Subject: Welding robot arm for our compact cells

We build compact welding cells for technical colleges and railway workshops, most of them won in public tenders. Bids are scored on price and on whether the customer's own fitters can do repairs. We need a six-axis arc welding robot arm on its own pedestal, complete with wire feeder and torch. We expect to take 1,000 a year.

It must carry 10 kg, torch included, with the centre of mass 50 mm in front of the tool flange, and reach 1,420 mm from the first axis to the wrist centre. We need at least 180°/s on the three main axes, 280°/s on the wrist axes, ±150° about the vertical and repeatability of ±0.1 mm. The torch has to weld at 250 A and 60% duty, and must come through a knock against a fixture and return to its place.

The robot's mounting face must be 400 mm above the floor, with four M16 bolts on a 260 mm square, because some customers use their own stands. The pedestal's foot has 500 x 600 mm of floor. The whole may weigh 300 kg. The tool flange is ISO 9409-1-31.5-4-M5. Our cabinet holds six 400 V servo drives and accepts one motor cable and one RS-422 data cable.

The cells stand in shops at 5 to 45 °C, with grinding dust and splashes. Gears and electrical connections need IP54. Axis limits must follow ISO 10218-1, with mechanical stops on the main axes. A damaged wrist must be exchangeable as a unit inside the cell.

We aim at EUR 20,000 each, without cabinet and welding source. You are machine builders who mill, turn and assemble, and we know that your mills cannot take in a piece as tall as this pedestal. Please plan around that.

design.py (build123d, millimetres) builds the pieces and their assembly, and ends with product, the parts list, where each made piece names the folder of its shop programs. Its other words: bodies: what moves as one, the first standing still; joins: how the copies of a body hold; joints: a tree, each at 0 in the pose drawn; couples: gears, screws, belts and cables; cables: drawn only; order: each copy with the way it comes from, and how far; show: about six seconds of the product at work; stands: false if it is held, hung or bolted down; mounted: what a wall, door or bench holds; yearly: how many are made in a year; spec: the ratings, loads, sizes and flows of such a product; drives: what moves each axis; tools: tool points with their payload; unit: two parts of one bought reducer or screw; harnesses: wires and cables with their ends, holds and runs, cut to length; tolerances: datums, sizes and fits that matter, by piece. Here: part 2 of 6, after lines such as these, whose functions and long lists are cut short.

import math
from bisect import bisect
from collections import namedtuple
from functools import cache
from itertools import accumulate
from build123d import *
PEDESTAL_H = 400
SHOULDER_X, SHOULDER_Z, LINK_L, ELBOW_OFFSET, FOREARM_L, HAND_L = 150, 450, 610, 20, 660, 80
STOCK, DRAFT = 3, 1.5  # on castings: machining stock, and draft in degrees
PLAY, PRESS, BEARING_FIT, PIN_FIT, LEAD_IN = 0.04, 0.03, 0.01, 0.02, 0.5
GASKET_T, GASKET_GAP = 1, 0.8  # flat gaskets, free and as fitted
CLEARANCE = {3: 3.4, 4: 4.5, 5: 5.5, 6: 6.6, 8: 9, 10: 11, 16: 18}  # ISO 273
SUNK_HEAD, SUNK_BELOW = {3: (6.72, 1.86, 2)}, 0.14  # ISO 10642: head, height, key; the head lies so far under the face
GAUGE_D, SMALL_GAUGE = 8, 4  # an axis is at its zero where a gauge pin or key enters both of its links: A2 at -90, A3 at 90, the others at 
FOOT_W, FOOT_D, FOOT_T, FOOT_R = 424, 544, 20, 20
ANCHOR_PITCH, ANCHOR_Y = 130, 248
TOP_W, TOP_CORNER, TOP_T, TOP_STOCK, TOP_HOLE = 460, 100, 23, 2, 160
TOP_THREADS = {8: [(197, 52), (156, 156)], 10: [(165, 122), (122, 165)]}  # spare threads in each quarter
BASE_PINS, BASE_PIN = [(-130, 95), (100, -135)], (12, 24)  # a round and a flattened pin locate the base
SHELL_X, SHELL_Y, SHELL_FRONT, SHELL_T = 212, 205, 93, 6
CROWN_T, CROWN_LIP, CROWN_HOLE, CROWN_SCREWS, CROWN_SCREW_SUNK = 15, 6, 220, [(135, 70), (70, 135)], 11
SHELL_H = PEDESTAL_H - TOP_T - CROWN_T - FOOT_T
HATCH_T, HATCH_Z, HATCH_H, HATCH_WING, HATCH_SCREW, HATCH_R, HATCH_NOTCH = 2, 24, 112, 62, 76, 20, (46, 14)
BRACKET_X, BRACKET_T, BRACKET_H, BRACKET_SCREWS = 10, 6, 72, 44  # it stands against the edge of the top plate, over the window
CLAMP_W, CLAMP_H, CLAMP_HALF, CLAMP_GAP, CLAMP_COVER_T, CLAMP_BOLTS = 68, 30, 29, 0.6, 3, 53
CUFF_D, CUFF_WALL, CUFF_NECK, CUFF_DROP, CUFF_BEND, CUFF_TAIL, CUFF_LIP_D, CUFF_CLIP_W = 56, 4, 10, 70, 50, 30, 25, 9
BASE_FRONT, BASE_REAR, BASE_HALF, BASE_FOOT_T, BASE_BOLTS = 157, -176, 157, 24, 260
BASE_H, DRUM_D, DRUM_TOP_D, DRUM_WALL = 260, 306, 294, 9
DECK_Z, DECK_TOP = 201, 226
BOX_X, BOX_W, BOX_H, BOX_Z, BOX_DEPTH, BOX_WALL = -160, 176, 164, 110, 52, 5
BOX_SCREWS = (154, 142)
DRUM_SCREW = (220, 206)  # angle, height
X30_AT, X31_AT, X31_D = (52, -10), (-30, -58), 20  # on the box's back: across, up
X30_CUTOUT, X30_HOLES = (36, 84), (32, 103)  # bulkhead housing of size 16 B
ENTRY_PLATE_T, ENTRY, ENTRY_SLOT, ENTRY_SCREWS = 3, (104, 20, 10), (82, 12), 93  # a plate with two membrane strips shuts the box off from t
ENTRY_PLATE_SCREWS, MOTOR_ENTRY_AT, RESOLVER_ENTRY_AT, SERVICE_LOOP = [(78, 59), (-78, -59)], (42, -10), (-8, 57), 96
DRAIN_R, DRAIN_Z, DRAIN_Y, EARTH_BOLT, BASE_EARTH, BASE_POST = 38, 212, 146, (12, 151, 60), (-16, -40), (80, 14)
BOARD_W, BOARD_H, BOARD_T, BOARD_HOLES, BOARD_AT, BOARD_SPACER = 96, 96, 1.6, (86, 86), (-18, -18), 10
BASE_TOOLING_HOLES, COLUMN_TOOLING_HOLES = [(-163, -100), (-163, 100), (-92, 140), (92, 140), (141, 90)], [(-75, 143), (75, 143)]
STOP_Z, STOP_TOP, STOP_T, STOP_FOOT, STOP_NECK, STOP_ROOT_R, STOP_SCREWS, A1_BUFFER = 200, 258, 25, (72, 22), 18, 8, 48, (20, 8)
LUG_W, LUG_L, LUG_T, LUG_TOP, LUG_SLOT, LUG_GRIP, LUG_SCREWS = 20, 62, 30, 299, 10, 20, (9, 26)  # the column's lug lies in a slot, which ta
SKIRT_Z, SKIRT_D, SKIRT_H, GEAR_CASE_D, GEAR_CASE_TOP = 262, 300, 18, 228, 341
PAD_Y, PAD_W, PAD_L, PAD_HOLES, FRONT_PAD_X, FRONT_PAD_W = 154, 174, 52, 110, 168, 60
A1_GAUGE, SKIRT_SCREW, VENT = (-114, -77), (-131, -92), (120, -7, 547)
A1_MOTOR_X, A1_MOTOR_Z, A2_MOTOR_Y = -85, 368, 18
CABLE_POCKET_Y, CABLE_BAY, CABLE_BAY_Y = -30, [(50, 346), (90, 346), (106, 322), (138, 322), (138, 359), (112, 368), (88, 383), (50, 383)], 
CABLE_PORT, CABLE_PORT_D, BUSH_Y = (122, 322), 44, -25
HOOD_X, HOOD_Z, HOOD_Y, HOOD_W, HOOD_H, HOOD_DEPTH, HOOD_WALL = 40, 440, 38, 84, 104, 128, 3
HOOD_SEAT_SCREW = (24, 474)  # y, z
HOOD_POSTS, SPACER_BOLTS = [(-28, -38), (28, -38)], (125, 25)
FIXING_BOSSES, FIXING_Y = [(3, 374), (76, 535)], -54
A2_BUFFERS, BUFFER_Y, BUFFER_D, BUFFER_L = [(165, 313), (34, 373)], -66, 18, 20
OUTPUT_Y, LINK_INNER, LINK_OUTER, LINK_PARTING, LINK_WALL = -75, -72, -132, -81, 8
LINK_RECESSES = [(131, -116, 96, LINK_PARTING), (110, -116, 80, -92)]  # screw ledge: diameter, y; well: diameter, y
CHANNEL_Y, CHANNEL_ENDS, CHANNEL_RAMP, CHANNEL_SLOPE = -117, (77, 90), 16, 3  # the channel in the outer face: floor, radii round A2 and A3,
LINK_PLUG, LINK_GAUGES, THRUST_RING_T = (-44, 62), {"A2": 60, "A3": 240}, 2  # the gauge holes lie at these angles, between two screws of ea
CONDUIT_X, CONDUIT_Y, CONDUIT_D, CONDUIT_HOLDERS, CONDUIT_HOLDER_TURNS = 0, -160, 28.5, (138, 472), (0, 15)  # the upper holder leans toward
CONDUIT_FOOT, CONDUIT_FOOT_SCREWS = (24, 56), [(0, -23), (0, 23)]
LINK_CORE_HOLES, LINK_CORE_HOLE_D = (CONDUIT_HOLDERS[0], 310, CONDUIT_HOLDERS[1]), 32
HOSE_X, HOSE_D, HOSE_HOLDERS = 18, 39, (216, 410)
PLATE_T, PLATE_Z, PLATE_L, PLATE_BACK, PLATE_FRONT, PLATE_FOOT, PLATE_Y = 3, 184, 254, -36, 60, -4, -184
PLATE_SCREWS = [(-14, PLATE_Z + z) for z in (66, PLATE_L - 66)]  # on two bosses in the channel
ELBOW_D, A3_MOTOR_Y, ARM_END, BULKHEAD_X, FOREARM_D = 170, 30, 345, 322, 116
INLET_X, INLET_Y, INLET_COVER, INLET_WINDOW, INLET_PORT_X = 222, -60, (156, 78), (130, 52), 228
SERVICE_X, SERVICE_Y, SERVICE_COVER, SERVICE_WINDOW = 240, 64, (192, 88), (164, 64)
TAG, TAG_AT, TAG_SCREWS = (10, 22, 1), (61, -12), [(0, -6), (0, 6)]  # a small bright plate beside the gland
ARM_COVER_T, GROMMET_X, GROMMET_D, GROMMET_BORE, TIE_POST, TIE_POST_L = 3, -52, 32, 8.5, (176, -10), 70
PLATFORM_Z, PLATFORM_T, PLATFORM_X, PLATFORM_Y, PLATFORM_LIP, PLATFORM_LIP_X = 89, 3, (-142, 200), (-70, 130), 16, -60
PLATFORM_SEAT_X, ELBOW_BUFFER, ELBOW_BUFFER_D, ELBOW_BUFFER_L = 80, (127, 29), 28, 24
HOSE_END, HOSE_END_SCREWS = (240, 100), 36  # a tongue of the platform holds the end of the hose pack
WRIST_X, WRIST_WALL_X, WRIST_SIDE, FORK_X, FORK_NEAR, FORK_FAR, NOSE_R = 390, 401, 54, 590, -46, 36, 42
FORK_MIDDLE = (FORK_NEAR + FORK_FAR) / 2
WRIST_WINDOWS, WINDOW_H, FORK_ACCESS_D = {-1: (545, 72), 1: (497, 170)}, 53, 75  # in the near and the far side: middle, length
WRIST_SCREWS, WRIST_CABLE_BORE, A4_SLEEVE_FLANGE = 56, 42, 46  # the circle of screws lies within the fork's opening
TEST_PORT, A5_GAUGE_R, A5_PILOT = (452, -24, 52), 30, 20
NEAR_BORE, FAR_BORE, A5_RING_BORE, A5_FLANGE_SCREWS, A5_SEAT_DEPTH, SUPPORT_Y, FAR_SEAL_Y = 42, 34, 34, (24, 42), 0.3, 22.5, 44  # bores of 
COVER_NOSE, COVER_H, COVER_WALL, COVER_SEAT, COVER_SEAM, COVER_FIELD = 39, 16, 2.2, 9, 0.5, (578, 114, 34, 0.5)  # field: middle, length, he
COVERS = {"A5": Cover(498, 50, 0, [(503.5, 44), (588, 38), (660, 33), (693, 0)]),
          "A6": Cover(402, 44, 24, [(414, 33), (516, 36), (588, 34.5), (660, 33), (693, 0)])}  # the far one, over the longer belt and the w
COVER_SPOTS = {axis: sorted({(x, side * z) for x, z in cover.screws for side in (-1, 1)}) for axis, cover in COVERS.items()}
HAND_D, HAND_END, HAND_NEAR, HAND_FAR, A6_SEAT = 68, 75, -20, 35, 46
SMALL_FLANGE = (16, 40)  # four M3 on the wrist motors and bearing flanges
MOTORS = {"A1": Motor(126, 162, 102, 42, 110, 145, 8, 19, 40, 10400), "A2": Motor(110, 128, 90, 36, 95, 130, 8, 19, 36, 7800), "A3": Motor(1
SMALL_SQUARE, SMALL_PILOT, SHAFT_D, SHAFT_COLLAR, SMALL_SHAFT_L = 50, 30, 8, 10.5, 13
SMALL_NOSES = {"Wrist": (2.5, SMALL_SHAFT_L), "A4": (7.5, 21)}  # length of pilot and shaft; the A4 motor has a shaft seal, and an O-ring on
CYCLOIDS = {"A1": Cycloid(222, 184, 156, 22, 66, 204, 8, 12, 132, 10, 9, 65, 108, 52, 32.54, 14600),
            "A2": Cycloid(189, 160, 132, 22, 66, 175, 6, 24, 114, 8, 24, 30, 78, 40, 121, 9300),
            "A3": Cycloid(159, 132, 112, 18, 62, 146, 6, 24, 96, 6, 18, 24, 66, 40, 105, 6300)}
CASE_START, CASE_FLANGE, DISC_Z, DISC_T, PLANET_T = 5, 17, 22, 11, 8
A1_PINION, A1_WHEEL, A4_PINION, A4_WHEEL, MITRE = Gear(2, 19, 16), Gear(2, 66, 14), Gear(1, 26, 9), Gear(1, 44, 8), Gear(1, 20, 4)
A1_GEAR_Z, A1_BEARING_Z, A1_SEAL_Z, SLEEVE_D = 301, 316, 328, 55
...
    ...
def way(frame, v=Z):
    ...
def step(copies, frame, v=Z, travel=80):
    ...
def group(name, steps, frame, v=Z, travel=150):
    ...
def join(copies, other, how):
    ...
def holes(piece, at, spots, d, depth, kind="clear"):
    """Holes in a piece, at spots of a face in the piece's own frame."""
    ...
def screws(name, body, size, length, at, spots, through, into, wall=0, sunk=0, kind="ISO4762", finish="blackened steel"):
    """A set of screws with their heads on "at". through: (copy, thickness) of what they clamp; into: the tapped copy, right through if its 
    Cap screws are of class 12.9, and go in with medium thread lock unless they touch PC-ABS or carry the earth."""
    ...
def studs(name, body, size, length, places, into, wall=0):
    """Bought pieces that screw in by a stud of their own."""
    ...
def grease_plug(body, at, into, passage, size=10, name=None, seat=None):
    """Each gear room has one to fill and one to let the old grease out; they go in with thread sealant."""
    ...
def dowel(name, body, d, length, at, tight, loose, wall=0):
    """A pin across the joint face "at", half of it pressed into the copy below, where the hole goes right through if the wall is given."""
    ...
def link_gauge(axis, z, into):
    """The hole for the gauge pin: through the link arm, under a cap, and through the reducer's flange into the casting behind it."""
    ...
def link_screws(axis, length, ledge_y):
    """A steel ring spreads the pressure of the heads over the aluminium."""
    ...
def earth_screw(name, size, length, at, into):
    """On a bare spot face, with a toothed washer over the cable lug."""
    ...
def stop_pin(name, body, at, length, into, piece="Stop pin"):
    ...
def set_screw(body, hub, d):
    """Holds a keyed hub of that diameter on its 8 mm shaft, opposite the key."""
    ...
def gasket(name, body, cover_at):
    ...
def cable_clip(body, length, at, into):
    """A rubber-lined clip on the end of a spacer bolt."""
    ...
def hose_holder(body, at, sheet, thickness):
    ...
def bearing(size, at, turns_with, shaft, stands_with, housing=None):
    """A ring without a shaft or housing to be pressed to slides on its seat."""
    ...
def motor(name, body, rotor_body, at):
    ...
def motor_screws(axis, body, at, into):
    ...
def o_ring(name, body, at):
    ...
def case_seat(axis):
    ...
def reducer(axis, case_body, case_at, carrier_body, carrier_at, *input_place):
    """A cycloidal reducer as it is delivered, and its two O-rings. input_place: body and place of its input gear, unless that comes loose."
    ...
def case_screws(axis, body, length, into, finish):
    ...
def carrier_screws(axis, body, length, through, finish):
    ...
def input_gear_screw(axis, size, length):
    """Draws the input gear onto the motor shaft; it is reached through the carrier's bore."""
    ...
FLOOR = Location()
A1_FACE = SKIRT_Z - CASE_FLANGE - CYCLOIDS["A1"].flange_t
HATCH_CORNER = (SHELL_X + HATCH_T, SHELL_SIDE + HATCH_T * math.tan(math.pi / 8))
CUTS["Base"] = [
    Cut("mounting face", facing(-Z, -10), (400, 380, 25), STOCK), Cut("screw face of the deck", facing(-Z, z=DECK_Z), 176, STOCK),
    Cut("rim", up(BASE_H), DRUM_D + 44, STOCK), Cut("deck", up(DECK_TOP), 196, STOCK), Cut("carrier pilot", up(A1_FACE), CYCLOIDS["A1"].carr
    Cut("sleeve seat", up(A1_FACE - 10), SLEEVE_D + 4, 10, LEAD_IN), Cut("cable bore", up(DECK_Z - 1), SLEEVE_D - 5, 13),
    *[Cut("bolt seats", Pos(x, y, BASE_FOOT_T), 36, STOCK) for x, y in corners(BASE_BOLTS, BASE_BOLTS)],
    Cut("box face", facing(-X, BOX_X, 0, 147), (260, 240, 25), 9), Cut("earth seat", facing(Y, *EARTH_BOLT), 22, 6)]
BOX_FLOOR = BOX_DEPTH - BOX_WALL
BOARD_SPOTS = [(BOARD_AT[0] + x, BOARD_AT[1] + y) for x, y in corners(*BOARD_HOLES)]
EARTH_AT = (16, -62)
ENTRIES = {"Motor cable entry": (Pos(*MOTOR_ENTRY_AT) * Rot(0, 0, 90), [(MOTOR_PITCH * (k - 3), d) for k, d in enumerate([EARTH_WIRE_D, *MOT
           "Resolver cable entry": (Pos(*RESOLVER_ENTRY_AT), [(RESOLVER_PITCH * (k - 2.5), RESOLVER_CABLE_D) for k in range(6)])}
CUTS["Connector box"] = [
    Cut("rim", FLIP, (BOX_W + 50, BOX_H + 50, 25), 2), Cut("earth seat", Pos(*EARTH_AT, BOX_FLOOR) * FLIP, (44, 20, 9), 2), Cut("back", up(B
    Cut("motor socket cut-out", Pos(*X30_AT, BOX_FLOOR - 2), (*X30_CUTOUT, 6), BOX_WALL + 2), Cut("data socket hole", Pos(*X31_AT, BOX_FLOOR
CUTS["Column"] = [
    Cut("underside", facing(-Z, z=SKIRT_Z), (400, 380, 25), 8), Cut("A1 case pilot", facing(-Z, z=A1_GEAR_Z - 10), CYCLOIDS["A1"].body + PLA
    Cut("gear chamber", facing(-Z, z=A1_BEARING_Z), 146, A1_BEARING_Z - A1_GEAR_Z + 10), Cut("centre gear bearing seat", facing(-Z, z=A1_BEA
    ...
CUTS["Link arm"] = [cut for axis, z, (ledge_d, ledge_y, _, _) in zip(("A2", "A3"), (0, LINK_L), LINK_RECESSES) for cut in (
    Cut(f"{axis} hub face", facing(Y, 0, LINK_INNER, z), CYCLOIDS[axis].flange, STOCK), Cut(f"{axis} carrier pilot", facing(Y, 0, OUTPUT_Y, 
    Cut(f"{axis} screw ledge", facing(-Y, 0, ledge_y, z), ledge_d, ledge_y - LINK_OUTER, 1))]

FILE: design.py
CUTS["Arm housing"] = [
    Cut("inlet face", facing(-Y, INLET_X - 18, INLET_Y, ELBOW_OFFSET), (230, 110, 25), STOCK),
    Cut("A3 case face", facing(-Y, 0, case_seat("A3")), CYCLOIDS["A3"].flange + 12, 12), Cut("A3 case pilot", facing(-Y, 0, case_seat("A3") + 30), CYCLOIDS["A3"].body, 30, 1),
    Cut("service face", facing(Y, SERVICE_X, SERVICE_Y, ELBOW_OFFSET), (240, 130, 25), STOCK), Cut("A4 motor window", facing(Y, SERVICE_X, 8, ELBOW_OFFSET), (*SERVICE_WINDOW, 7.5), SERVICE_Y - 8),
    Cut("A4 bracket seat", facing(Y, BULKHEAD_X + 1.5, A4_OFFSET + SMALL_SQUARE / 2 - A4_BRACKET_T, ELBOW_OFFSET), (16, SMALL_SQUARE + 8, 3.5), SERVICE_Y - A4_OFFSET - SMALL_SQUARE / 2 + A4_BRACKET_T),
    Cut("A3 motor face", facing(Y, 0, A3_MOTOR_Y), (108, 108, 10), 12), Cut("A3 motor pilot", facing(Y, 0, A3_MOTOR_Y - 6), MOTORS["A3"].pilot, 6, 1),
    Cut("platform seat", Pos(PLATFORM_SEAT_X, 0, PLATFORM_Z), (180, 100, 25), STOCK),
    Cut("front face", facing(X, ARM_END, 0, ELBOW_OFFSET), FOREARM_D + 50, STOCK), Cut("gear housing pilot", facing(X, ARM_END - 3.5, 0, ELBOW_OFFSET), A4_SPIGOT, 3.5, LEAD_IN),
    Cut("gear pocket", facing(X, A4_GEAR_X - 3, 0, ELBOW_OFFSET), 52, ARM_END - A4_GEAR_X), Cut("pinion bore", facing(X, BULKHEAD_X - 1, A4_OFFSET, ELBOW_OFFSET), A4_PINION_BORE, ARM_END - BULKHEAD_X + 1, 0.3),
    Cut("sleeve bore", facing(X, BULKHEAD_X - 4, 0, ELBOW_OFFSET), A4_SLEEVE_D + 2, 11), Cut("sleeve seal seat", facing(X, A4_GEAR_X - 8, 0, ELBOW_OFFSET), A4_SLEEVE_D + 10, 5, LEAD_IN)]
A4_SEAL, A4_MOTOR_MOUTH = facing(X, ARM_END, A4_SEAL_Y, ELBOW_OFFSET), facing(X, BULKHEAD_X, A4_OFFSET, ELBOW_OFFSET)
CUTS["A4 gear housing"] = [Cut("gauge slot", Rot(0, 0, -A4_GAUGE_ANGLE) * Pos(FOREARM_D / 2, 0, WRIST_X - ARM_END - 4), (10, SMALL_GAUGE), 3)]
WRIST_BACK_FACES = [Cut("screw seat", facing(X, WRIST_WALL_X), WRIST_SCREWS + 10, 4), Cut("A5 reducer seat", facing(Y, FOREARM_L, FORK_NEAR), FLAT_UNITS["A5"].d + 0.5, A5_SEAT_DEPTH)]
CUTS["Wrist body"] = [
    Cut("near face", facing(-Y, COVERS["A5"].rear - COVER_SEAM + 110, -WRIST_SIDE), (220, 130, 10), 20), Cut("far face", facing(Y, 550, WRIST_SIDE), (380, 130, 25), STOCK),
    *[Cut("motor window", facing(Y * side, x, side * (WRIST_SIDE - 13)), (length, WINDOW_H, 7.5), 13) for side, (x, length) in WRIST_WINDOWS.items()],
    Cut("A5 flange bore", facing(-Y, FOREARM_L, FORK_NEAR + 3), NEAR_BORE, WRIST_SIDE + FORK_NEAR + 3, LEAD_IN), Cut("A6 flange bore", facing(Y, FOREARM_L, FORK_FAR - 3), FAR_BORE, WRIST_SIDE - FORK_FAR + 3, LEAD_IN),
    Cut("fork", Pos(FORK_X + 71, FORK_MIDDLE + A5_SEAT_DEPTH / 2, -48), (140, FORK_FAR - FORK_NEAR - A5_SEAT_DEPTH, 10), 96),
    Cut("rear face", facing(-X, WRIST_X), FOREARM_D + 50, STOCK), Cut("output pilot", facing(-X, A4_SEAT + A4_L), A4_OUTPUT_D, A4_SEAT + A4_L - WRIST_X, LEAD_IN),
    Cut("sleeve seat", facing(-X, A4_SLEEVE_X), A4_SLEEVE_FLANGE, A4_SLEEVE_X - A4_SEAT - A4_L, LEAD_IN), Cut("cable bore", facing(-X, WRIST_WALL_X + 3), WRIST_CABLE_BORE, WRIST_WALL_X + 3 - A4_SLEEVE_X),
    Cut("gauge slot", facing(-X, WRIST_X + 3) * Rot(0, 0, A4_GAUGE_ANGLE) * Pos(FOREARM_D / 2, 0), (10, SMALL_GAUGE), 3)]
CUTS["A4 motor bracket"] = [
    Cut("rebate", Pos(-A4_BRACKET_T - 7, 0, A4_BRACKET_T), (SMALL_SQUARE + 14, SMALL_SQUARE + 24, 10), A4_BRACKET_FOOT - A4_BRACKET_T), Cut("motor pilot", up(-0.5), SMALL_PILOT, A4_BRACKET_T + 0.5),
    Cut("relief for the cable sleeve", Pos(A4_BRACKET_RELIEF - SMALL_SQUARE / 2 - 12, 0, -0.5), (24, 28, 6), A4_BRACKET_T + 0.5)]
CUTS["Swivel housing"] = [
    Cut("output face", facing(-Y, 0, HAND_NEAR), FLAT_UNITS["A5"].d + 4, 16), Cut("far face", facing(Y, 0, HAND_FAR), 120, STOCK), Cut("bearing and seal seat", facing(Y, 0, SUPPORT_Y), 42 - BEARING_FIT, HAND_FAR - SUPPORT_Y, LEAD_IN),
    Cut("gear chamber", facing(Y, 0, HAND_NEAR + 5), 38, SUPPORT_Y - HAND_NEAR - 5), Cut("output pilot", facing(Y, 0, HAND_NEAR - 1), A5_PILOT, 6),
    Cut("gauge slot", facing(Y, HAND_END - 2, HAND_D / 2 - 1), (12, SMALL_GAUGE), 2),  # for the tongue of a gauge that sits on the tool flange's pilot and pin hole
    Cut("front face", facing(X, HAND_END), 120, STOCK), Cut("reducer seat", facing(X, A6_SEAT), FLAT_UNITS["A6"].d, HAND_END - A6_SEAT, LEAD_IN),
    Cut("input bearing seat", facing(X, MITRE_SEAT), 24, A6_SEAT - MITRE_SEAT, LEAD_IN), Cut("gear passage", facing(X, 12), 22, MITRE_SEAT - 12)]
holes("Base", FLIP, [(x, -y) for x, y in BASE_TOOLING_HOLES], CLEARANCE[6], BASE_FOOT_T + STOCK)
holes("Column", facing(-Z, z=SKIRT_Z), [(x, -y) for x, y in COLUMN_TOOLING_HOLES], CLEARANCE[6], SKIRT_H + 8)
holes("Link arm", facing(-Y, 0, CHANNEL_Y), [(0, z) for z in CONDUIT_HOLDERS], CLEARANCE[5], LINK_WALL + 4)  # tooling holes, under the conduit holders
holes("Column", facing(-Z, z=SKIRT_Z), [(A1_GAUGE[0], -A1_GAUGE[1])], GAUGE_D, 46, "ream")
holes("Base", up(BASE_H), [A1_GAUGE], GAUGE_D, 10, "blind ream")
holes("Wrist body", facing(Y, FOREARM_L, WRIST_SIDE + 1), [(-A5_GAUGE_R, 0)], SMALL_GAUGE, WRIST_SIDE + 1 - FORK_FAR, "ream")
holes("Swivel housing", facing(Y, 0, HAND_FAR), [(-A5_GAUGE_R, 0)], SMALL_GAUGE, 6, "blind ream")
for pad in (-Y, Y):  # for the lifting eyes
    holes("Column", facing(pad, 0, pad.Y * PAD_Y, SKIRT_Z + 10), [(-PAD_HOLES / 2, 0), (PAD_HOLES / 2, 0)], 10, 16, "tap")


def pedestal_steps():
    put("Pedestal foot", "base", FLOOR)
    shells = put("Pedestal shell", "base", up(FOOT_T), up(FOOT_T) * Rot(0, 0, 180))
    put("Pedestal crown", "base", up(FOOT_T + SHELL_H))
    join(put("Pedestal top", "base", up(PEDESTAL_H - TOP_T)), "Pedestal crown-1", "glue")  # the bed cures before the screws are tightened, so the seat stays flat
    for other in ("Pedestal foot-1", "Pedestal crown-1"):  # MAG fillet welds
        join(shells, other, "weld")
    join(shells[:1], shells[1], "weld")
    for size, spots in TOP_THREADS.items():
        holes("Pedestal top", up(TOP_T), in_each_quarter(spots), size, TOP_T, "through tap")
    holes("Pedestal crown", up(CROWN_T), corners(BASE_BOLTS, BASE_BOLTS), CLEARANCE[16], CROWN_T)  # for the tips of the base bolts
    steps = [{"put": ["Pedestal foot-1"]}, step(shells[:1], FLOOR), step(shells[1:], FLOOR, Y), step(["Pedestal crown-1"], FLOOR), step(["Pedestal top-1"], FLOOR),
             screws("Top plate screw", "base", 10, 25, BASE * up(-CROWN_SCREW_SUNK), in_each_quarter(CROWN_SCREWS), [("Pedestal top-1", TOP_T - CROWN_SCREW_SUNK)], "Pedestal crown-1", CROWN_T, CROWN_SCREW_SUNK)]
    anchors = [((k - 1.5) * ANCHOR_PITCH, side * ANCHOR_Y) for side in (-1, 1) for k in range(4)]
    steps += [step(put("Washer M16", "base", *[Pos(x, y, FOOT_T) for x, y in anchors]), FLOOR),
              step(put("Floor anchor", "base", *[Pos(x, y, FOOT_T + 3) for x, y in anchors]), FLOOR)]
    holes("Pedestal foot", up(FOOT_T), anchors, CLEARANCE[16], FOOT_T)
    for turn, order in ((0, 1), (180, -1)):
        hatch = put("Pedestal hatch", "base", Rot(0, 0, turn) * up(HATCH_Z))
        steps.append(step(hatch, Rot(0, 0, turn), X))
        for side, shell in zip((-1, 1), shells[::order]):
            wing = place_of(hatch[0]) * Pos(HATCH_CORNER[0], side * HATCH_CORNER[1], HATCH_H / 2) * Rot(0, 0, 45 * side) * facing(X, 0, side * HATCH_SCREW)
            steps.append(screws("Hatch screw with thread lock", "base", 6, 8, wing, [(0, 0)], [(hatch[0], HATCH_T)], shell, SHELL_T, kind="ISO7380", finish="zinc steel"))
    bracket = facing(-Y, BRACKET_X, -TOP_W / 2, PEDESTAL_H - TOP_T)
    clamp = bracket * Pos(0, BRACKET_H - CLAMP_H / 2, BRACKET_T + CLAMP_HALF)
    halves, cover = put("Hose clamp", "base", clamp * FLIP, clamp), put("Hose clamp cover", "base", clamp * up(CLAMP_HALF))
    cuff = put("Hose cuff", "base", Pos(clamp.position))
    clip = join(put("Cuff clip", "base", place_of(cuff[0]) * up(1 - CUFF_DROP) * Rot(0, 0, 200)), cuff[0], "clamp")
    join(halves, cuff[0], "clamp")
    return steps + [
        step(put("Hose bracket", "base", bracket), bracket),
        screws("Button screw M8 with thread lock", "base", 8, 16, bracket * Pos(0, TOP_T / 2, BRACKET_T), circle_of(BRACKET_SCREWS, 2), [("Hose bracket-1", BRACKET_T)], "Pedestal top-1", kind="ISO7380"),
        step(halves[:1], clamp), *group("hose cuff", [{"put": cuff}, step(clip, FLOOR)], clamp), step(halves[1:], clamp), step(cover, clamp),
        screws("Hose clamp bolt", "base", 6, 70, clamp * up(CLAMP_HALF + CLAMP_COVER_T), circle_of(CLAMP_BOLTS, 2),
               [(cover[0], CLAMP_COVER_T), (halves[1], CLAMP_HALF), (None, CLAMP_HALF)], "Hose bracket-1", BRACKET_T, finish="zinc steel")]

def a1_steps():
    put("Base", "base", BASE)
    put("Column", "column", COLUMN)
    drive = COLUMN * facing(-Z, A1_MOTOR_X, 0, A1_MOTOR_Z)
    pinion_end = drive * up(A1_MOTOR_Z - A1_GEAR_Z + 1)
    # Centre gear and bearing are pressed onto the loose input gear while it stands on the anvil; the bearing's outer ring slides into the column.
    hub = put("A1 reducer input gear", "A1 input", COLUMN * up(A1_FACE))
    wheel = [{"put": hub}, step(join(put("A1 centre gear", "A1 input", COLUMN * up(A1_GEAR_Z) * Rot(0, 0, 180 / A1_WHEEL.teeth)), hub[0], "press"), COLUMN),
             step(bearing(61813, COLUMN * up(A1_BEARING_Z), "A1 input", hub[0], "column"), COLUMN)]
    gear = [*reducer("A1", "column", COLUMN * up(A1_FACE), "base", BASE * up(A1_FACE) * Rot(0, 0, 90)), *group("A1 centre gear", wheel, COLUMN)]
    column = [{"put": ["Column-1"]}, step(join(put("A1 lip seal", "column", COLUMN * up(A1_SEAL_Z)), "Column-1", "press"), COLUMN, -Z, 100),
              *group("A1 reducer", gear, COLUMN, -Z), case_screws("A1", "column", 35, "Column-1", "blackened steel")]
    base = [{"put": ["Base-1"]}, step(join(put("A1 cable sleeve", "base", BASE * up(A1_FACE - 10)), "Base-1", "press"), BASE), *group("column", column, BASE),
            carrier_screws("A1", "base", 35, [("Base-1", A1_FACE - DECK_Z)], "blackened steel"), *cable_clip("base", SPACER_BOLTS[0], BASE * facing(-Z, *BASE_POST, DECK_Z), "Base-1"),
            *earth_screw("Base earth screw", 6, 12, BASE * facing(-Z, *BASE_EARTH, DECK_Z), "Base-1")]
    holes("Base", up(A1_FACE), [(0, DRAIN_R)], 8, A1_FACE - DRAIN_Z, "blind")  # the A1 reducer drains at its lowest point, through the deck
    holes("A1 reducer carrier", up(DISC_Z), [(DRAIN_R, 0)], 8, DISC_Z)
    servo = [motor("A1", "column", "A1 rotor", drive), o_ring("A1 motor O-ring", "column", drive * up(2.5)), step(put("A1 pinion", "A1 rotor", pinion_end * FLIP), drive),
             step(put("Pinion washer", "A1 rotor", pinion_end), drive),
             screws("Pinion screw, thread lock", "A1 rotor", 6, 40, pinion_end * up(2), [(0, 0)], [(None, A1_MOTOR_Z - A1_GEAR_Z + 3 - MOTORS["A1"].shaft_l)], "A1 motor rotor-1")]
    bolts = corners(BASE_BOLTS, BASE_BOLTS)
    block, lug = BASE * facing(-X, BOX_X, 0, STOP_Z) * Rot(0, 0, 180), COLUMN * facing(X, FRONT_PAD_X - LUG_SLOT, 0, LUG_TOP) * Rot(0, 0, 180)
    steps = [*[dowel(name, "base", *BASE_PIN, BASE * Pos(*spot) * Rot(0, 0, -45), "Pedestal top-1", "Base-1") for name, spot in zip(("Base pin", "Flattened base pin"), BASE_PINS)],
             *group("base", base, BASE), grease_plug("base", BASE * facing(Y, 0, DRAIN_Y, DRAIN_Z), "Base-1", DRAIN_Y - DRAIN_R, 16), *earth_screw("Earth bolt", 8, 12, BASE * facing(Y, *EARTH_BOLT), "Base-1"),
             step(put("Washer M16", "base", *[BASE * Pos(x, y, BASE_FOOT_T) for x, y in bolts]), BASE, Z, 20),
             screws("Base bolt", "base", 16, 50, BASE * up(BASE_FOOT_T + 3), bolts, [(None, 3), ("Base-1", BASE_FOOT_T)], "Pedestal top-1", TOP_T, kind="ISO4017", finish="zinc steel"),
             screws("Hood seat screw", "column", 4, 6, COLUMN * Pos(HOOD_X - HOOD_W / 2, 0) * Rot(0, 0, -DRAFT) * facing(-X, 0, *HOOD_SEAT_SCREW), [(0, 0)], [], "Column-1", kind="ISO7380", finish="zinc steel"),
             *group("A1 motor", servo, COLUMN, Z, 260), motor_screws("A1", "column", drive, "Column-1"),
             *[grease_plug("column", COLUMN * facing(Y, x, 100, A1_GEAR_Z + 8), "Column-1", 42) for x in (-38, 38)]]
    # The controller brakes before the stops; as on such robots, a stop that has been bent is renewed.
    steps += [step(put("A1 stop block", "base", block), block),
              screws("Stop block screw", "base", 10, 40, block * Pos(0, STOP_FOOT[1] / 2, STOP_T), circle_of(STOP_SCREWS, 2), [("A1 stop block-1", STOP_T)], "Base-1"),
              step(put("A1 stop lug", "column", lug), lug),
              screws("Stop screw", "column", 8, 30, lug * up(LUG_GRIP), [(0, y) for y in LUG_SCREWS], [("A1 stop lug-1", LUG_GRIP)], "Column-1", sunk=LUG_T - LUG_GRIP)]
    spot = (STOP_TOP - STOP_Z - A1_BUFFER[0] / 2, STOP_T / 2)
    holes("A1 stop block", facing(X, STOP_NECK / 2, *spot), [(0, 0)], 6, STOP_NECK, "through tap")
    for side in (-1, 1):
        at = block * facing(X * side, side * STOP_NECK / 2, *spot)
        steps.append(step(put("A1 buffer", "base", at), at, Z, 15))
    (angle, z), lean = DRUM_SCREW, (DRUM_D - DRUM_TOP_D) / 2 / (BASE_H + STOCK)
    steps.append(screws("Drum screw", "base", 4, 6, BASE * Rot(0, 0, angle) * facing(Vector(1, 0, lean), DRUM_D / 2 - lean * z, 0, z), [(0, 0)], [], "Base-1", kind="ISO7380", finish="zinc steel"))
    return steps + [screws("Skirt screw", "column", 6, 8, COLUMN * Pos(*SKIRT_SCREW, SKIRT_Z + 10), [(0, 0)], [], "Column-1", 10, finish="zinc steel")]


def a2_steps():
    case, drive = COLUMN * facing(Y, SHOULDER_X, OUTPUT_Y, SHOULDER_Z), COLUMN * facing(-Y, SHOULDER_X, A2_MOTOR_Y, SHOULDER_Z)
    steps = [*group("A2 reducer", reducer("A2", "column", case, "link", LINK * facing(Y, 0, OUTPUT_Y), "A2 rotor", drive), COLUMN, -Y), case_screws("A2", "column", 35, "Column-1", ORANGE),
             *group("A2 motor", [motor("A2", "column", "A2 rotor", drive), o_ring("A2 motor O-ring", "column", drive * up(2.5))], COLUMN, Y), motor_screws("A2", "column", drive, "Column-1"),
             input_gear_screw("A2", 6, 35), grease_plug("column", COLUMN * facing(X, SHOULDER_X + 103, 3, SHOULDER_Z), "Column-1", 70),
             grease_plug("column", COLUMN * facing(Y, SHOULDER_X, 31, SHOULDER_Z + 70), "Column-1", 41), grease_plug("column", COLUMN * Pos(*VENT), "Column-1", 28, 6, "Vent plug", 20),
             *[part for name, (x, z) in zip(("A2 front buffer", "A2 rear buffer"), A2_BUFFERS) for part in stop_pin(name, "column", COLUMN * facing(-Y, x, BUFFER_Y, z), BUFFER_L, "Column-1")],
             studs("Screw plug", "column", 10, 10, [COLUMN * facing(-Y, x, FIXING_Y, z) for x, z in FIXING_BOSSES], "Column-1"),
             step(join(put("Conduit bush", "column", COLUMN * facing(Y, CABLE_PORT[0], BUSH_Y, CABLE_PORT[1])), "Column-1", "press"), COLUMN, -Y),
             *cable_clip("column", SPACER_BOLTS[1], COLUMN * facing(Y, 31, CABLE_POCKET_Y, 385), "Column-1"),
             studs("Spacer bolt 125", "column", 6, 10, [HOOD * Pos(*spot) for spot in HOOD_POSTS], "Column-1"),
             step(put("Link arm", "link", LINK), LINK, -Y), *link_screws("A2", 55, LINK_RECESSES[0][1]), link_gauge("A2", 0, "Column-1"),
             step(join(put("Core plug", "link", *[LINK * facing(Y, 0, LINK_INNER - 1, z) for z in LINK_CORE_HOLES]), "Link arm-1", "snap"), LINK, Y, 12)]
    plate = [{"put": put("Conduit plate", "link", LINK * up(PLATE_Z))}]
    for z in HOSE_HOLDERS:
        plate += hose_holder("link", LINK * facing(-Y, HOSE_X, PLATE_Y, z), "Conduit plate-1", PLATE_T)
    steps += group("conduit plate", plate, LINK, -Y)
    outer = LINK * facing(-Y, 0, LINK_OUTER)
    holes("Conduit plate", facing(-Y, 0, PLATE_Y, -PLATE_Z), PLATE_SCREWS, 14, PLATE_T)  # for the driver
    steps.append(screws("Button screw M6 with thread lock", "link", 6, 12, outer * up(PLATE_T), PLATE_SCREWS, [("Conduit plate-1", PLATE_T)], "Link arm-1", kind="ISO7380", finish="zinc steel"))
    steps.append(studs("Screw cap", "link", 10, 6, [outer * Pos(*LINK_PLUG)], "Link arm-1"))
    for z, turn in zip(CONDUIT_HOLDERS, CONDUIT_HOLDER_TURNS):
        at = LINK * facing(-Y, CONDUIT_X, CHANNEL_Y, z) * Rot(0, 0, -turn)
        holder = put("Conduit holder", "link", at)
        steps += [step(holder, at), screws("Holder screw", "link", 5, 16, at * up(6), CONDUIT_FOOT_SCREWS, [(holder[0], 6)], "Link arm-1", LINK_WALL + 4)]
    return steps


def small_flange_screws(body, at, length, through, into, wall=0):
    return screws(f"Screw M3x{length}", body, 3, length, at, corners(*SMALL_FLANGE), [through], into, wall)


def arm_steps():
    put("Arm housing", "arm", ARM)
    drive, small, housing, unit = ARM * facing(-Y, 0, A3_MOTOR_Y), FOREARM * facing(X, BULKHEAD_X - A4_BRACKET_T, A4_OFFSET), FOREARM * facing(X, ARM_END), FOREARM * facing(X, A4_SEAT)
    # The A4 motor comes out through the service window with its bracket and pinion; the bracket's milled seat sets the mesh.
    servo = [motor("A4", "arm", "A4 rotor", small * Rot(0, 0, 180)), step(put("A4 motor bracket", "arm", small), small),
             screws("Countersunk screw M3x8", "arm", 3, 8, small * up(A4_BRACKET_T - SUNK_BELOW), corners(*SMALL_FLANGE), [(None, A4_BRACKET_T - SUNK_BELOW)], "A4 motor housing-1", kind="ISO10642"),
             o_ring("A4 motor O-ring", "arm", small * up(A4_MOTOR_SEAL_Z)),
             step(put("A4 pinion", "A4 rotor", place_of("A4 motor rotor-1") * up(SMALL_NOSES["A4"][0] + 0.5 + A4_PINION_L) * FLIP), small), set_screw("A4 rotor", "A4 pinion-1", A4_PINION_HUB)]
    holes("A4 motor bracket", up(A4_BRACKET_T), corners(*SMALL_FLANGE), CLEARANCE[3], A4_BRACKET_T, "countersunk")
    foot = small * facing(X, SMALL_SQUARE / 2, 0, (A4_BRACKET_FOOT + A4_BRACKET_T) / 2)
    gear = [{"put": put("A4 reducer ring", "arm", unit) + put("A4 reducer output", "wrist", WRIST * facing(X, A4_SEAT)) + put("A4 wave generator", "A4 input", unit)},
            step(join(put("A4 gear", "A4 input", FOREARM * facing(X, A4_GEAR_X) * Rot(0, 0, 180 / A4_WHEEL.teeth)), "A4 wave generator-1", "press"), unit, -Z),
            step(put("A4 ring O-ring", "arm", unit * up(FACE_GROOVE[1] / 2)), unit, -Z, 40)]
    arm = [{"put": ["Arm housing-1"]}, {"group": "A4 motor", "steps": servo}, {"put": ["@A4 motor"], "path": [way(ARM, X * -25), way(ARM, Y * 90)]},
           screws("Button screw M4 with thread lock", "arm", 4, 10, foot, [(side * A4_BRACKET_SCREWS / 2, 0) for side in (-1, 1)], [("A4 motor bracket-1", A4_BRACKET_T)], "Arm housing-1", kind="ISO7380", finish="zinc steel"),
           step(join(put("A4 sleeve lip seal", "arm", FOREARM * facing(-X, A4_GEAR_X - 3)), "Arm housing-1", "press"), housing),
           *[grease_plug("arm", FOREARM * facing(Z * side, *A4_PORT[:2], side * A4_PORT[2]), "Arm housing-1", 30, 6) for side in (-1, 1)],
           step(put("A4 gear room O-ring", "arm", ARM * A4_SEAL * up(-FACE_GROOVE[1] / 2)), housing, Z, 20), step(put("A4 gear housing", "arm", housing), housing),
           *group("A4 reducer", gear, unit),  # its screws leave out the three places over the pinion
           screws("Gear housing screw", "arm", 4, 40, unit * up(A4_RING_L), circle_of(A4_RING_CIRCLE, 16)[2:-1], [("A4 reducer ring-1", A4_RING_L), ("A4 gear housing-1", A4_SEAT - ARM_END)], "Arm housing-1"),
           step(join(put("A4 lip seal", "arm", FOREARM * facing(X, WRIST_X - 12)), "A4 gear housing-1", "press"), unit),
           *group("A3 reducer", reducer("A3", "arm", ARM * facing(Y, 0, OUTPUT_Y), "link", LINK * facing(Y, 0, OUTPUT_Y, LINK_L), "A3 rotor", drive), ARM, -Y),
           case_screws("A3", "arm", 30, "Arm housing-1", ORANGE),
           *group("A3 motor", [motor("A3", "arm", "A3 rotor", drive), o_ring("A3 motor O-ring", "arm", drive * up(2.5))], ARM, Y), motor_screws("A3", "arm", drive, "Arm housing-1"), input_gear_screw("A3", 5, 40),
           *[grease_plug("arm", ARM * facing(Y, x, A3_MOTOR_Y, z), "Arm housing-1", 43) for x, z in ((-61, 0), (0, 61))],
           *stop_pin("A3 buffer", "arm", ARM * facing(-Y, ELBOW_BUFFER[0], INLET_Y, ELBOW_BUFFER[1]), ELBOW_BUFFER_L, "Arm housing-1", "A3 stop pin")]
    # Arm and wrist are built and run in on the bench, and go onto the link arm as one.
    return [*group("arm", arm + inlet_steps() + wrist_steps(), ARM, Y), *link_screws("A3", 55, LINK_RECESSES[1][1]), link_gauge("A3", LINK_L, "Arm housing-1")]


def arm_cover_spots(size):
    return [(k * (size[0] / 2 - 22), side * (size[1] / 2 - 6)) for k in (-1, 0, 1) for side in (-1, 1)]


def arm_cover_screws(name, at, size):
    return screws("Button screw M4 with thread lock", "arm", 4, 10, at * up(ARM_COVER_T), arm_cover_spots(size), [(name + "-1", ARM_COVER_T), (None, GASKET_GAP)], "Arm housing-1", kind="ISO7380", finish="zinc steel")


def inlet_steps():
    gland, post = INLET * Pos(INLET_PORT_X - INLET_X, 0, ARM_COVER_T), INLET * Pos(TIE_POST[0] - INLET_X, TIE_POST[1])
    parts = [{"put": put("Inlet cover", "arm", INLET)}, step(put("Conduit gland", "arm", gland), gland),
             screws("Screw M3x6", "arm", 3, 6, gland * up(3), corners(40, 40), [("Conduit gland-1", 3)], "Inlet cover-1", ARM_COVER_T), step(put("Tie post", "arm", post * up(-TIE_POST_L)), post, -Z),
             screws("Button screw M6 with thread lock", "arm", 6, 12, post * up(ARM_COVER_T), [(0, 0)], [("Inlet cover-1", ARM_COVER_T)], None, kind="ISO7380", finish="zinc steel")]
    tag = INLET * Pos(*TAG_AT, ARM_COVER_T)
    parts += [step(put("Inlet tag", "arm", tag), tag), screws("Tag screw", "arm", 3, 6, tag * up(ARM_COVER_T), TAG_SCREWS, [("Inlet tag-1", ARM_COVER_T)], "Inlet cover-1", ARM_COVER_T, finish="zinc steel")]
    return [gasket("Inlet gasket", "arm", INLET), *group("inlet cover", parts, INLET, Z, 80), arm_cover_screws("Inlet cover", INLET, INLET_COVER)]


def key(body, at, z):
    return step(put("Key 3x3x8", body, at * up(z)), at, X, 6)


def flat_unit(axis, ring_body, ring_at, output_body, output_at, input_at):
    return put(f"{axis} reducer ring", ring_body, ring_at) + put(f"{axis} reducer output", output_body, output_at) + put(f"{axis} wave generator", f"{axis} input", input_at)


def wave_generator_screw(axis):
    at = place_of(f"{axis} wave generator-1") * up(WAVE_HUB[1])
    return [step(put("Wave generator washer", f"{axis} input", at), at, Z, 110),
            screws("Screw M3x10", f"{axis} input", 3, 10, at * up(WAVE_WASHER[1]), [(0, 0)], [(None, WAVE_WASHER[1] + WAVE_GRIP)], f"{axis} input shaft-1")]


def hand_steps():
    put("Swivel housing", "hand", HAND)
    put("Tool flange", "flange", FLANGE)
    a5, a6, shaft, unit = FLAT_UNITS["A5"], FLAT_UNITS["A6"], HAND * facing(X) * Rot(0, 0, 180 / MITRE.teeth), HAND * facing(X, A6_SEAT)
    ring_at = WRIST * facing(Y, FOREARM_L, FORK_NEAR)
    spindle = [{"put": put("A6 input shaft", "A6 input", shaft)},
               *[step(bearing(628, shaft * up(MITRE_SEAT + z), "A6 input", "A6 input shaft-1", "hand"), shaft, -Z) for z in (8, 0)],
               *[key("A6 input", shaft, z) for z in KEY_SEATS["A6 input shaft"]], step(put("Mitre gear", "A6 input", shaft), shaft, -Z), set_screw("A6 input", "Mitre gear-1", MITRE_HUB)]
    gear = [{"put": flat_unit("A5", "wrist", ring_at, "hand", HAND * facing(Y, 0, FORK_NEAR), ring_at)},
            step(put("A5 face O-ring", "hand", HAND * facing(Y, 0, HAND_NEAR - A5_FACE_GROOVE[1] / 2)), HAND, Y, 20)]
    return [{"put": ["Swivel housing-1"]}, dowel("Dowel 4x10", "hand", 4, 10, HAND * facing(-Y, 0, HAND_NEAR, a5.out_circle / 2), "Swivel housing-1", "A5 reducer output-1", 5),
            *group("A5 reducer", gear, HAND, -Y, 80),
            screws("Screw M4x12", "hand", 4, 12, HAND * facing(Y, 0, HAND_NEAR + 5), circle_of(a5.out_circle, 8, 22.5), [("Swivel housing-1", 5)], "A5 reducer output-1", 8),
            *[grease_plug("hand", HAND * facing(-X, -HAND_D / 2, y), "Swivel housing-1", 15, 6) for y in (-9, 18)],  # for the mitre gears and, through its output, the A5 reducer
            *group("A6 input", spindle, shaft), step(put("Bearing spacer", "hand", HAND * facing(X, MITRE_SEAT + 16)), shaft),
            step(flat_unit("A6", "hand", unit, "flange", FLANGE * up(A6_SEAT - HAND_L), shaft * up(A6_SEAT)), unit),
            screws("Screw M3x25", "hand", 3, 25, unit * up(a6.ring), circle_of(a6.ring_circle, 8, 22.5), [("A6 reducer ring-1", a6.ring)], "Swivel housing-1"),
            *wave_generator_screw("A6"), step(join(put("A6 sealing cap", "flange", FLANGE * up(-14)), "A6 reducer output-1", "press"), FLANGE),  # the A6 reducer is greased here
            *group("tool flange", [{"put": ["Tool flange-1"]}, dowel("Dowel 4x10", "flange", 4, 10, FLANGE * Pos(-FLANGE_CIRCLE / 2, 0, -10) * FLIP, "Tool flange-1", "A6 reducer output-1", 10)], FLANGE),
            screws("Screw M3x10", "flange", 3, 10, FLANGE * up(-7.2), circle_of(a6.out_circle, 8, 22.5), [("Tool flange-1", 2.8)], "A6 reducer output-1", 8, sunk=7.2),
            step(join(put("A6 lip seal", "hand", HAND * facing(X, HAND_END - 5.5)), "Swivel housing-1", "press"), unit),
            step(bearing(61806, HAND * facing(Y, 0, SUPPORT_Y), "wrist", None, "hand", "Swivel housing-1"), HAND, Y),  # the loose bearing of A5: its inner ring slides on the flange
            step(join(put("A5 lip seal", "hand", HAND * facing(Y, 0, HAND_FAR - 5)), "Swivel housing-1", "press"), HAND, Y)]


def bearing_flange_steps(axis, shaft, body, at, shaft_at):
    """Each small bearing is pressed on by its inner ring until that meets the shaft's collar; the outer rings slide in the flange."""
    flange, z = put(f"{axis} bearing flange", "wrist", at), INNER_BEARING_Z[axis]
    spindle = [{"put": put(shaft, body, shaft_at)}, step(bearing(688, at * up(z), body, shaft + "-1", "wrist"), at, -Z)]
    return [{"put": flange}, step(join(put("Wrist shaft lip seal", "wrist", at * up(z + 5.5)), flange[0], "press"), at, -Z), *group(shaft, spindle, at, -Z, 80),
            step(bearing(688, at * up(WRIST_SIDE - 2), body, shaft + "-1", "wrist"), at), *[key(body, shaft_at, seat) for seat in KEY_SEATS[shaft]]]


def wrist_steps():
    """The wrist comes off whole: with the far cover off, a key reaches its twelve screws behind the A6 motor, and its four plugs part under the service cover."""
    put("Wrist body", "wrist", WRIST)
    sleeve = WRIST * facing(-X, A4_SLEEVE_X)
    body = [{"put": ["Wrist body-1"]}, step(join(put("A4 cable sleeve", "wrist", sleeve), "Wrist body-1", "press"), WRIST, -X), step(put("A4 sleeve O-ring", "wrist", sleeve * up(6 - FACE_GROOVE[1] / 2)), sleeve),
            grease_plug("wrist", WRIST * Pos(*TEST_PORT), "Wrist body-1", 6, 6, "Leak test plug", 20),
            dowel("Dowel 4x10", "wrist", 4, 10, WRIST * facing(-X, A4_SEAT + A4_L, 0, WRIST_SCREWS / 2 + 2), "Wrist body-1", "A4 reducer output-1")]
    holes("Wrist body", facing(Y, TIE_PIN[0], WRIST_SIDE, TIE_PIN[1]), [(0, 0)], TIE_PIN_SIZE[0] - PIN_FIT, 18, "ream")
    near, far, pinion = WRIST * facing(-Y, FOREARM_L), WRIST * facing(Y, FOREARM_L), HAND * facing(Y)
    steps = [*group("wrist body", body, WRIST, X),
             {**screws("Screw M4x16", "wrist", 4, 16, WRIST * facing(X, WRIST_WALL_X), circle_of(WRIST_SCREWS, 12, 15), [("Wrist body-1", 8)], "A4 reducer output-1"), "travel": 340},
             step(join(put("Tie pin", "wrist", WRIST * facing(-Y, TIE_PIN[0], WRIST_SIDE, TIE_PIN[1])), "Wrist body-1", "press"), WRIST, Y),
             step(join(put("Fork plug", "wrist", WRIST * facing(X, FORK_X, FORK_MIDDLE)), "Wrist body-1", "snap"), WRIST, X, 130),
             {"group": "swivel housing", "steps": hand_steps()}, {"put": ["@swivel housing"], "path": [way(WRIST, Y * 2 * A5_SEAT_DEPTH), way(WRIST, X * 150)]},
             step(put("A5 face O-ring", "wrist", near * up(-FORK_NEAR - A5_FACE_GROOVE[1] / 2)), near, Z, 30)]
    a5 = bearing_flange_steps("A5", "A5 input shaft", "A5 input", near, near)
    a6 = [*bearing_flange_steps("A6", "A6 pinion shaft", "A6 pinion", far, pinion), o_ring("A6 flange O-ring", "wrist", far * up(FAR_SEAL_Y)),
          step(put("Mitre gear", "A6 pinion", pinion), far, -Z), set_screw("A6 pinion", "Mitre gear-2", MITRE_HUB)]
    steps += [*group("A5 bearing flange", a5, near),
              screws("Screw M3x10", "wrist", 3, 10, near * up(WRIST_SIDE + 3), corners(*A5_FLANGE_SCREWS), [("A5 bearing flange-1", 3)], "Wrist body-1", WRIST_SIDE + FORK_NEAR),
              screws("Screw M3x14", "wrist", 3, 14, near * up(WRIST_SIDE), circle_of(FLAT_UNITS["A5"].ring_circle, 8, 22.5), [("Wrist body-1", WRIST_SIDE + FORK_NEAR)], "A5 reducer ring-1"),
              *wave_generator_screw("A5"), *group("A6 bearing flange", a6, far), small_flange_screws("wrist", far * up(WRIST_SIDE + 3), 10, ("A6 bearing flange-1", 3), "Wrist body-1"),
              studs("Gauge plug", "wrist", 6, 6, [far * Pos(-A5_GAUGE_R, 0, WRIST_SIDE)], "Wrist body-1")]  # with thread sealant, once A5 is mastered
    for number, (axis, side, shaft_at, shaft_body) in enumerate((("A5", near, near, "A5 input"), ("A6", far, pinion, "A6 pinion")), 1):
        seat = side * Pos(-BELT_SPAN[axis], 0, WRIST_SIDE)
        drive, plate = seat * Rot(0, 0, 180), put("Motor plate", "wrist", seat)
        driving, driven = put("Pulley", f"{axis} rotor", drive * up(SMALL_SHAFT_L) * FLIP), put("Pulley", shaft_body, shaft_at * up(WRIST_SIDE + 3))
        servo = [motor("Wrist", "wrist", f"{axis} rotor", drive), step(plate, seat), small_flange_screws("wrist", seat * up(MOTOR_PLATE_T), 10, (plate[0], MOTOR_PLATE_T), f"Wrist motor housing-{number}"),
                 step(driving, seat), set_screw(f"{axis} rotor", driving[0], PULLEY_D)]
        steps += [*group(f"{axis} motor", servo, seat),
                  screws("Button screw M4 with thread lock", "wrist", 4, 10, seat * up(MOTOR_PLATE_T), corners(*MOTOR_PLATE_SCREWS), [(None, MOTOR_PLATE_T)], "Wrist body-1", 14, kind="ISO7380", finish="zinc steel"),
                  step(driven, side), set_screw(shaft_body, driven[0], PULLEY_D),
                  {"put": put(f"{axis} belt", "wrist", side * up(WRIST_SIDE + 5)), "in_place": "wound"}]  # an endless belt, slipped on before the motor is drawn back in its slots
    return steps

def closing_steps():
    """Board, sockets and the covers that go over the cable set."""
    box = BOX
    put("Connector box", "base", box)
    x30, x31, plate_top = box * Pos(*X30_AT, BOX_DEPTH), box * Pos(*X31_AT, BOX_DEPTH), box * up(-GASKET_GAP)
    board = plate_top * Pos(*BOARD_AT, BOARD_SPACER) * Rot(0, 0, 180)
    lug = box * Pos(*EARTH_AT, BOX_FLOOR - 1) * FLIP
    parts = [{"put": ["Connector box-1"]}, step(put("Earth lock washer", "base", lug), lug),
             screws("Earth screw", "base", 4, 6, lug * up(0.5), [(0, 0)], [(None, 1.5)], "Connector box-1", BOX_WALL, finish="zinc steel"),
             step(put("Motor socket X30", "base", x30), box), screws("Socket screw", "base", 4, 8, x30 * up(3), corners(*X30_HOLES), [("Motor socket X30-1", 3)], "Connector box-1", BOX_WALL + 2, sunk=21),
             step(put("Data socket X31", "base", x31), box), screws("Screw M3x6", "base", 3, 6, x31 * up(2), corners(22, 22), [("Data socket X31-1", 2)], "Connector box-1", BOX_WALL + 2)]
    plate = [{"put": put("Entry plate", "base", box * up(-GASKET_GAP - ENTRY_PLATE_T))}]
    for name, (middle, _) in ENTRIES.items():
        at = place_of("Entry plate-1") * middle * FLIP
        plate += [step(put(name, "base", at), at),
                  screws("Entry screw", "base", 4, 16, at * up(ENTRY[2]), circle_of(ENTRY_SCREWS, 2), [(name + "-1", ENTRY[2])], "Entry plate-1", ENTRY_PLATE_T, kind="ISO7380", finish="zinc steel")]
    plate += [studs("Board spacer", "base", 3, 4, [plate_top * Pos(*spot) for spot in BOARD_SPOTS], "Entry plate-1", ENTRY_PLATE_T),
              step(put("Resolver board", "base", board), board), screws("Screw M3x6", "base", 3, 6, board * up(BOARD_T), corners(*BOARD_HOLES), [], None)]
    holes("Entry plate", up(ENTRY_PLATE_T), ENTRY_PLATE_SCREWS, CLEARANCE[3], ENTRY_PLATE_T, "countersunk")
    steps = [*group("entry plate", plate, box),
             screws("Entry plate screw", "base", 3, 8, plate_top * up(-SUNK_BELOW), ENTRY_PLATE_SCREWS, [(None, ENTRY_PLATE_T - SUNK_BELOW)], "Base-1", kind="ISO10642", finish="zinc steel"),
             gasket("Box gasket", "base", box), *group("connector box", parts, box),
             screws("Box screw", "base", 5, 60, box * up(BOX_DEPTH - 6), corners(*BOX_SCREWS), [("Connector box-1", BOX_DEPTH - 6), (None, GASKET_GAP), ("Entry plate-1", ENTRY_PLATE_T)], "Base-1", sunk=6),
             step(join(put("Cable seal", "arm", INLET * Pos(INLET_PORT_X - INLET_X, 0)), "Inlet cover-1", "press"), INLET, -Z, 15),
             gasket("Service gasket", "arm", SERVICE), step(put("Service cover", "arm", SERVICE), SERVICE, Z, 8), arm_cover_screws("Service cover", SERVICE, SERVICE_COVER)]
    join(["Cable seal-1"], "Conduit gland-1", "press")
    steps += [step(join(put("Grommet", "arm", SERVICE * Pos(GROMMET_X, 0)), "Service cover-1", "snap"), SERVICE), step(put("Cable hood", "column", HOOD), HOOD, Z, 140),
              step(put("Hood washer", "column", *[HOOD * Pos(*post, HOOD_DEPTH) for post in HOOD_POSTS]), HOOD),
              screws("Hood screw", "column", 6, 12, HOOD * up(HOOD_DEPTH + 1.6), HOOD_POSTS, [(None, 1.6), ("Cable hood-1", HOOD_WALL)], None, kind="ISO7380", finish="zinc steel")]
    for axis, side in zip(COVERS, (-Y, Y)):
        at = WRIST * facing(side, 0, side.Y * (WRIST_SIDE + GASKET_GAP))
        steps += [gasket(f"{axis} wrist gasket", "wrist", at), step(put(f"{axis} wrist cover", "wrist", at), at),
                  screws("Screw M3x14", "wrist", 3, 14, at * up(COVER_SEAT), COVER_SPOTS[axis], [(None, COVER_SEAT + GASKET_GAP)], "Wrist body-1")]
    return steps + [step(put("Motor plug X30", "base", x30), box), step(put("Data plug X31", "base", x31), box)]


def equipment_steps():
    deck, seat = ARM * up(PLATFORM_Z + PLATFORM_T), FLANGE * up(MOUNT_T + SUPPORT_T)
    put("Feeder platform", "arm", deck * facing(X, PLATFORM_X[0]))
    feeder = [put("Feeder " + part, "arm", ARM)[0] for part in ("mount", "bail", "housing", "window", "keypad", "latch", "drive plate", "gearmotor", "inlet", "inlet nut", "torch socket", "hose socket", "side panel")]
    join(["Feeder keypad-1"], "Feeder housing-1", "glue")
    join(["Feeder bail-1"], "Feeder mount-1", "press")
    join(["Feeder latch-1"], "Feeder window-1", "press")
    for side, x in zip((-X, X), (FEEDER_X[0] + 6, FEEDER_X[1] - 6)):
        holes("Feeder drive plate", facing(side, x, 0, WIRE_Z), [(0, 0)], FITTING_THREAD, 14, "tap")
    feeder += screws("Feeder screw", "arm", 5, 14, ARM * facing(-Y, FEEDER_MIDDLE, 14, WIRE_Z - 20), [(-16, -28), (16, -28), (0, 0)], [("Feeder drive plate-1", 6)], "Feeder gearmotor-1")["put"]
    feeder += put("Feeder roll", "arm", *[ARM * facing(-Y, FEEDER_MIDDLE + x, 0, WIRE_Z + z) for x, z in corners(*ROLL_PITCH)])
    hose_end = deck * Pos(*HOSE_END)
    platform = [{"put": ["Feeder platform-1"]}, step(put("Hose end holder", "arm", hose_end), ARM),
                screws("Hose end screw", "arm", 5, 10, hose_end * up(-PLATFORM_T) * FLIP, circle_of(HOSE_END_SCREWS, 2), [("Feeder platform-1", PLATFORM_T)], "Hose end holder-1")]
    steps = [*group("platform", platform, ARM),
             screws("Button screw M8 with thread lock", "arm", 8, 16, deck * Pos(PLATFORM_SEAT_X, -2), corners(80, 34), [("Feeder platform-1", PLATFORM_T)], "Arm housing-1", kind="ISO7380"), step(feeder, ARM),
             screws("Feeder bolt", "arm", 6, 50, deck * up(-PLATFORM_T) * FLIP, [(x, -y) for x in (72, 128) for y in (72, 102)],
                    [("Feeder platform-1", PLATFORM_T), ("Feeder mount-1", FEEDER_Z - PLATFORM_Z - PLATFORM_T)], "Feeder housing-1", 12)]  # into the feeder's own threaded inserts
    holes("Tool flange", FLOOR, [(FLANGE_CIRCLE / 2, 0)], FLANGE_PIN, 10, "ream")
    holes("Mount base plate", up(MOUNT_T), [(FLANGE_CIRCLE / 2, 0)], FLANGE_PIN - PIN_FIT, MOUNT_T, "ream")
    # The plates lie face to face; three balls in flat cones centre them, ride out under a twist of about 13 N m, and lead the plate back.
    balls, magnets = [polar(BALL_CIRCLE / 2, angle) for angle in BALL_ANGLES], circle_of(MAGNET_CIRCLE, MAGNETS, 60)[:-1]
    cone = math.radians(SEAT_CONE / 2)
    depth = BALL_OUT + BALL_D / 2 * (1 / math.sin(cone) - 1) + PIN_FIT
    holes("Mount support plate", FLIP, [(x, -y) for x, y in balls], 2 * depth * math.tan(cone), depth, "cone")
    CUTS["Mount base plate"] = [*[Cut("magnet pockets", Pos(x, y, MOUNT_T - MAGNET_T), MAGNET_D + 0.5, MAGNET_T) for x, y in magnets], Cut("switch pocket", up(MOUNT_T - MAGNET_T), SWITCH_D + 0.5, MAGNET_T),
                                *[Cut("ball pockets", Pos(x, y, MOUNT_T + BALL_OUT - BALL_D), BALL_D + 0.1, BALL_D - BALL_OUT) for x, y in balls],
                                *[Cut("lead channel", middle * up(MOUNT_T - 4), (length + 4, 4), 4) for middle, length in stretches(SWITCH_LEAD)]]
    holes("Mount base plate", up(MOUNT_T), SWITCH_LEAD[-1:], 6, MOUNT_T + 4)
    neck = [{"put": [put(part, "flange", NECK)[0] for part in NECK_PARTS]}, step(put("Gas diffuser", "flange", NECK_END), NECK_END),
            step(put("Contact tip", "flange", NECK_END * up(DIFFUSER_L)), NECK_END), {"put": put("Wire liner", "flange", NECK), "in_place": "threaded"}]
    plate = [{"put": put("Mount base plate", "flange", FLANGE)}, step(join(put("Dowel 5x14", "flange", FLANGE * Pos(FLANGE_CIRCLE / 2, 0, -5)), "Mount base plate-1", "press"), FLANGE, -Z),
             step(join(put("Seat ball", "flange", *[FLANGE * Pos(x, y, MOUNT_T + BALL_OUT - BALL_D / 2) for x, y in balls]), "Mount base plate-1", "glue"), FLANGE),  # cured with the support plate on
             step(join(put("Magnet", "flange", *[FLANGE * Pos(x, y, MOUNT_T - MAGNET_T) for x, y in magnets]), "Mount base plate-1", "glue"), FLANGE),
             step(join(put("Collision switch", "flange", FLANGE * up(MOUNT_T)), "Mount base plate-1", "glue"), FLANGE)]
    bellows = put("Mount bellows", "flange", FLANGE * up(BELLOWS_Z))  # its lips sit in a groove of each plate, and keep the torch from dropping after a crash
    for other in ("Mount base plate-1", "Mount support plate-1"):
        join(bellows, other, "snap")
    clamp, plug = TORCH * facing(-Y, *HOLDER_SCREW, HOLDER_T / 2), ARM * facing(X, FEEDER_X[1] + 60, 0, WIRE_Z)
    x, z, length, width, depth = HOLDER_GROOVE
    CUTS["Torch holder"] = [Cut("lead groove", facing(Y, x, HOLDER_W / 2 - depth, z), (length, width), depth),
                            Cut("spot face", facing(Y, HOLDER_SCREW[0], -HOLDER_SCREW[1], HOLDER_T / 2), 9, HOLDER_D / 4)]
    return steps + [
        *group("mount base plate", plate, FLANGE),
        screws("Mount screw", "flange", 5, 16, FLANGE * up(8), circle_of(FLANGE_CIRCLE, 4, 45), [("Mount base plate-1", 8)], "Tool flange-1", 10, sunk=MOUNT_T - 8),
        step(put("Mount support plate", "flange", FLANGE * up(MOUNT_T)), FLANGE), {"put": bellows, "in_place": "opened"},
        step(put("Torch holder", "flange", TORCH), FLANGE), screws("Torch holder screw", "flange", 6, 25, seat * up(10), [(-6, 0), (18, 0)], [("Torch holder-1", 10)], "Mount support plate-1", SUPPORT_T, sunk=16),
        step(join(put("Torch body", "flange", TORCH), "Torch holder-1", "clamp") + put("Torch boot", "flange", TORCH * up(-TORCH_BODY_L) * FLIP), TORCH, -Z, 60),
        screws("Clamp screw", "flange", 5, 20, clamp, [(0, 0)], [("Torch holder-1", HOLDER_SLIT / 2 - HOLDER_SCREW[1])], "Torch holder-1", -HOLDER_SCREW[1] - HOLDER_SLIT / 2, sunk=16),
        *group("torch neck", neck, TORCH), {"put": put("Neck nut", "flange", TORCH), "along": "Neck collar-1"},  # over the nozzle holder, round the bend and onto the collar
        step(put("Gas nozzle", "flange", NECK_END), NECK_END),
        step(put("Torch cable plug", "arm", plug) + put("Bend guard coil", "arm", plug * up(TORCH_PLUG_L)), ARM, X)]


BOX = BASE * facing(-X, BOX_X - ENTRY_PLATE_T - GASKET_GAP, 0, BOX_Z) * Rot(0, 0, 180)
HOOD = COLUMN * facing(Y, HOOD_X, HOOD_Y, HOOD_Z)
INLET, SERVICE = FOREARM * facing(-Y, INLET_X, INLET_Y - GASKET_GAP), FOREARM * facing(Y, SERVICE_X, SERVICE_Y + GASKET_GAP)
ORDER = [*pedestal_steps(), *a1_steps(), *a2_steps(), *arm_steps(), *closing_steps(), *equipment_steps()]
join([f"Magnet-{k}" for k in range(1, MAGNETS)], "Mount support plate-1", "magnet")
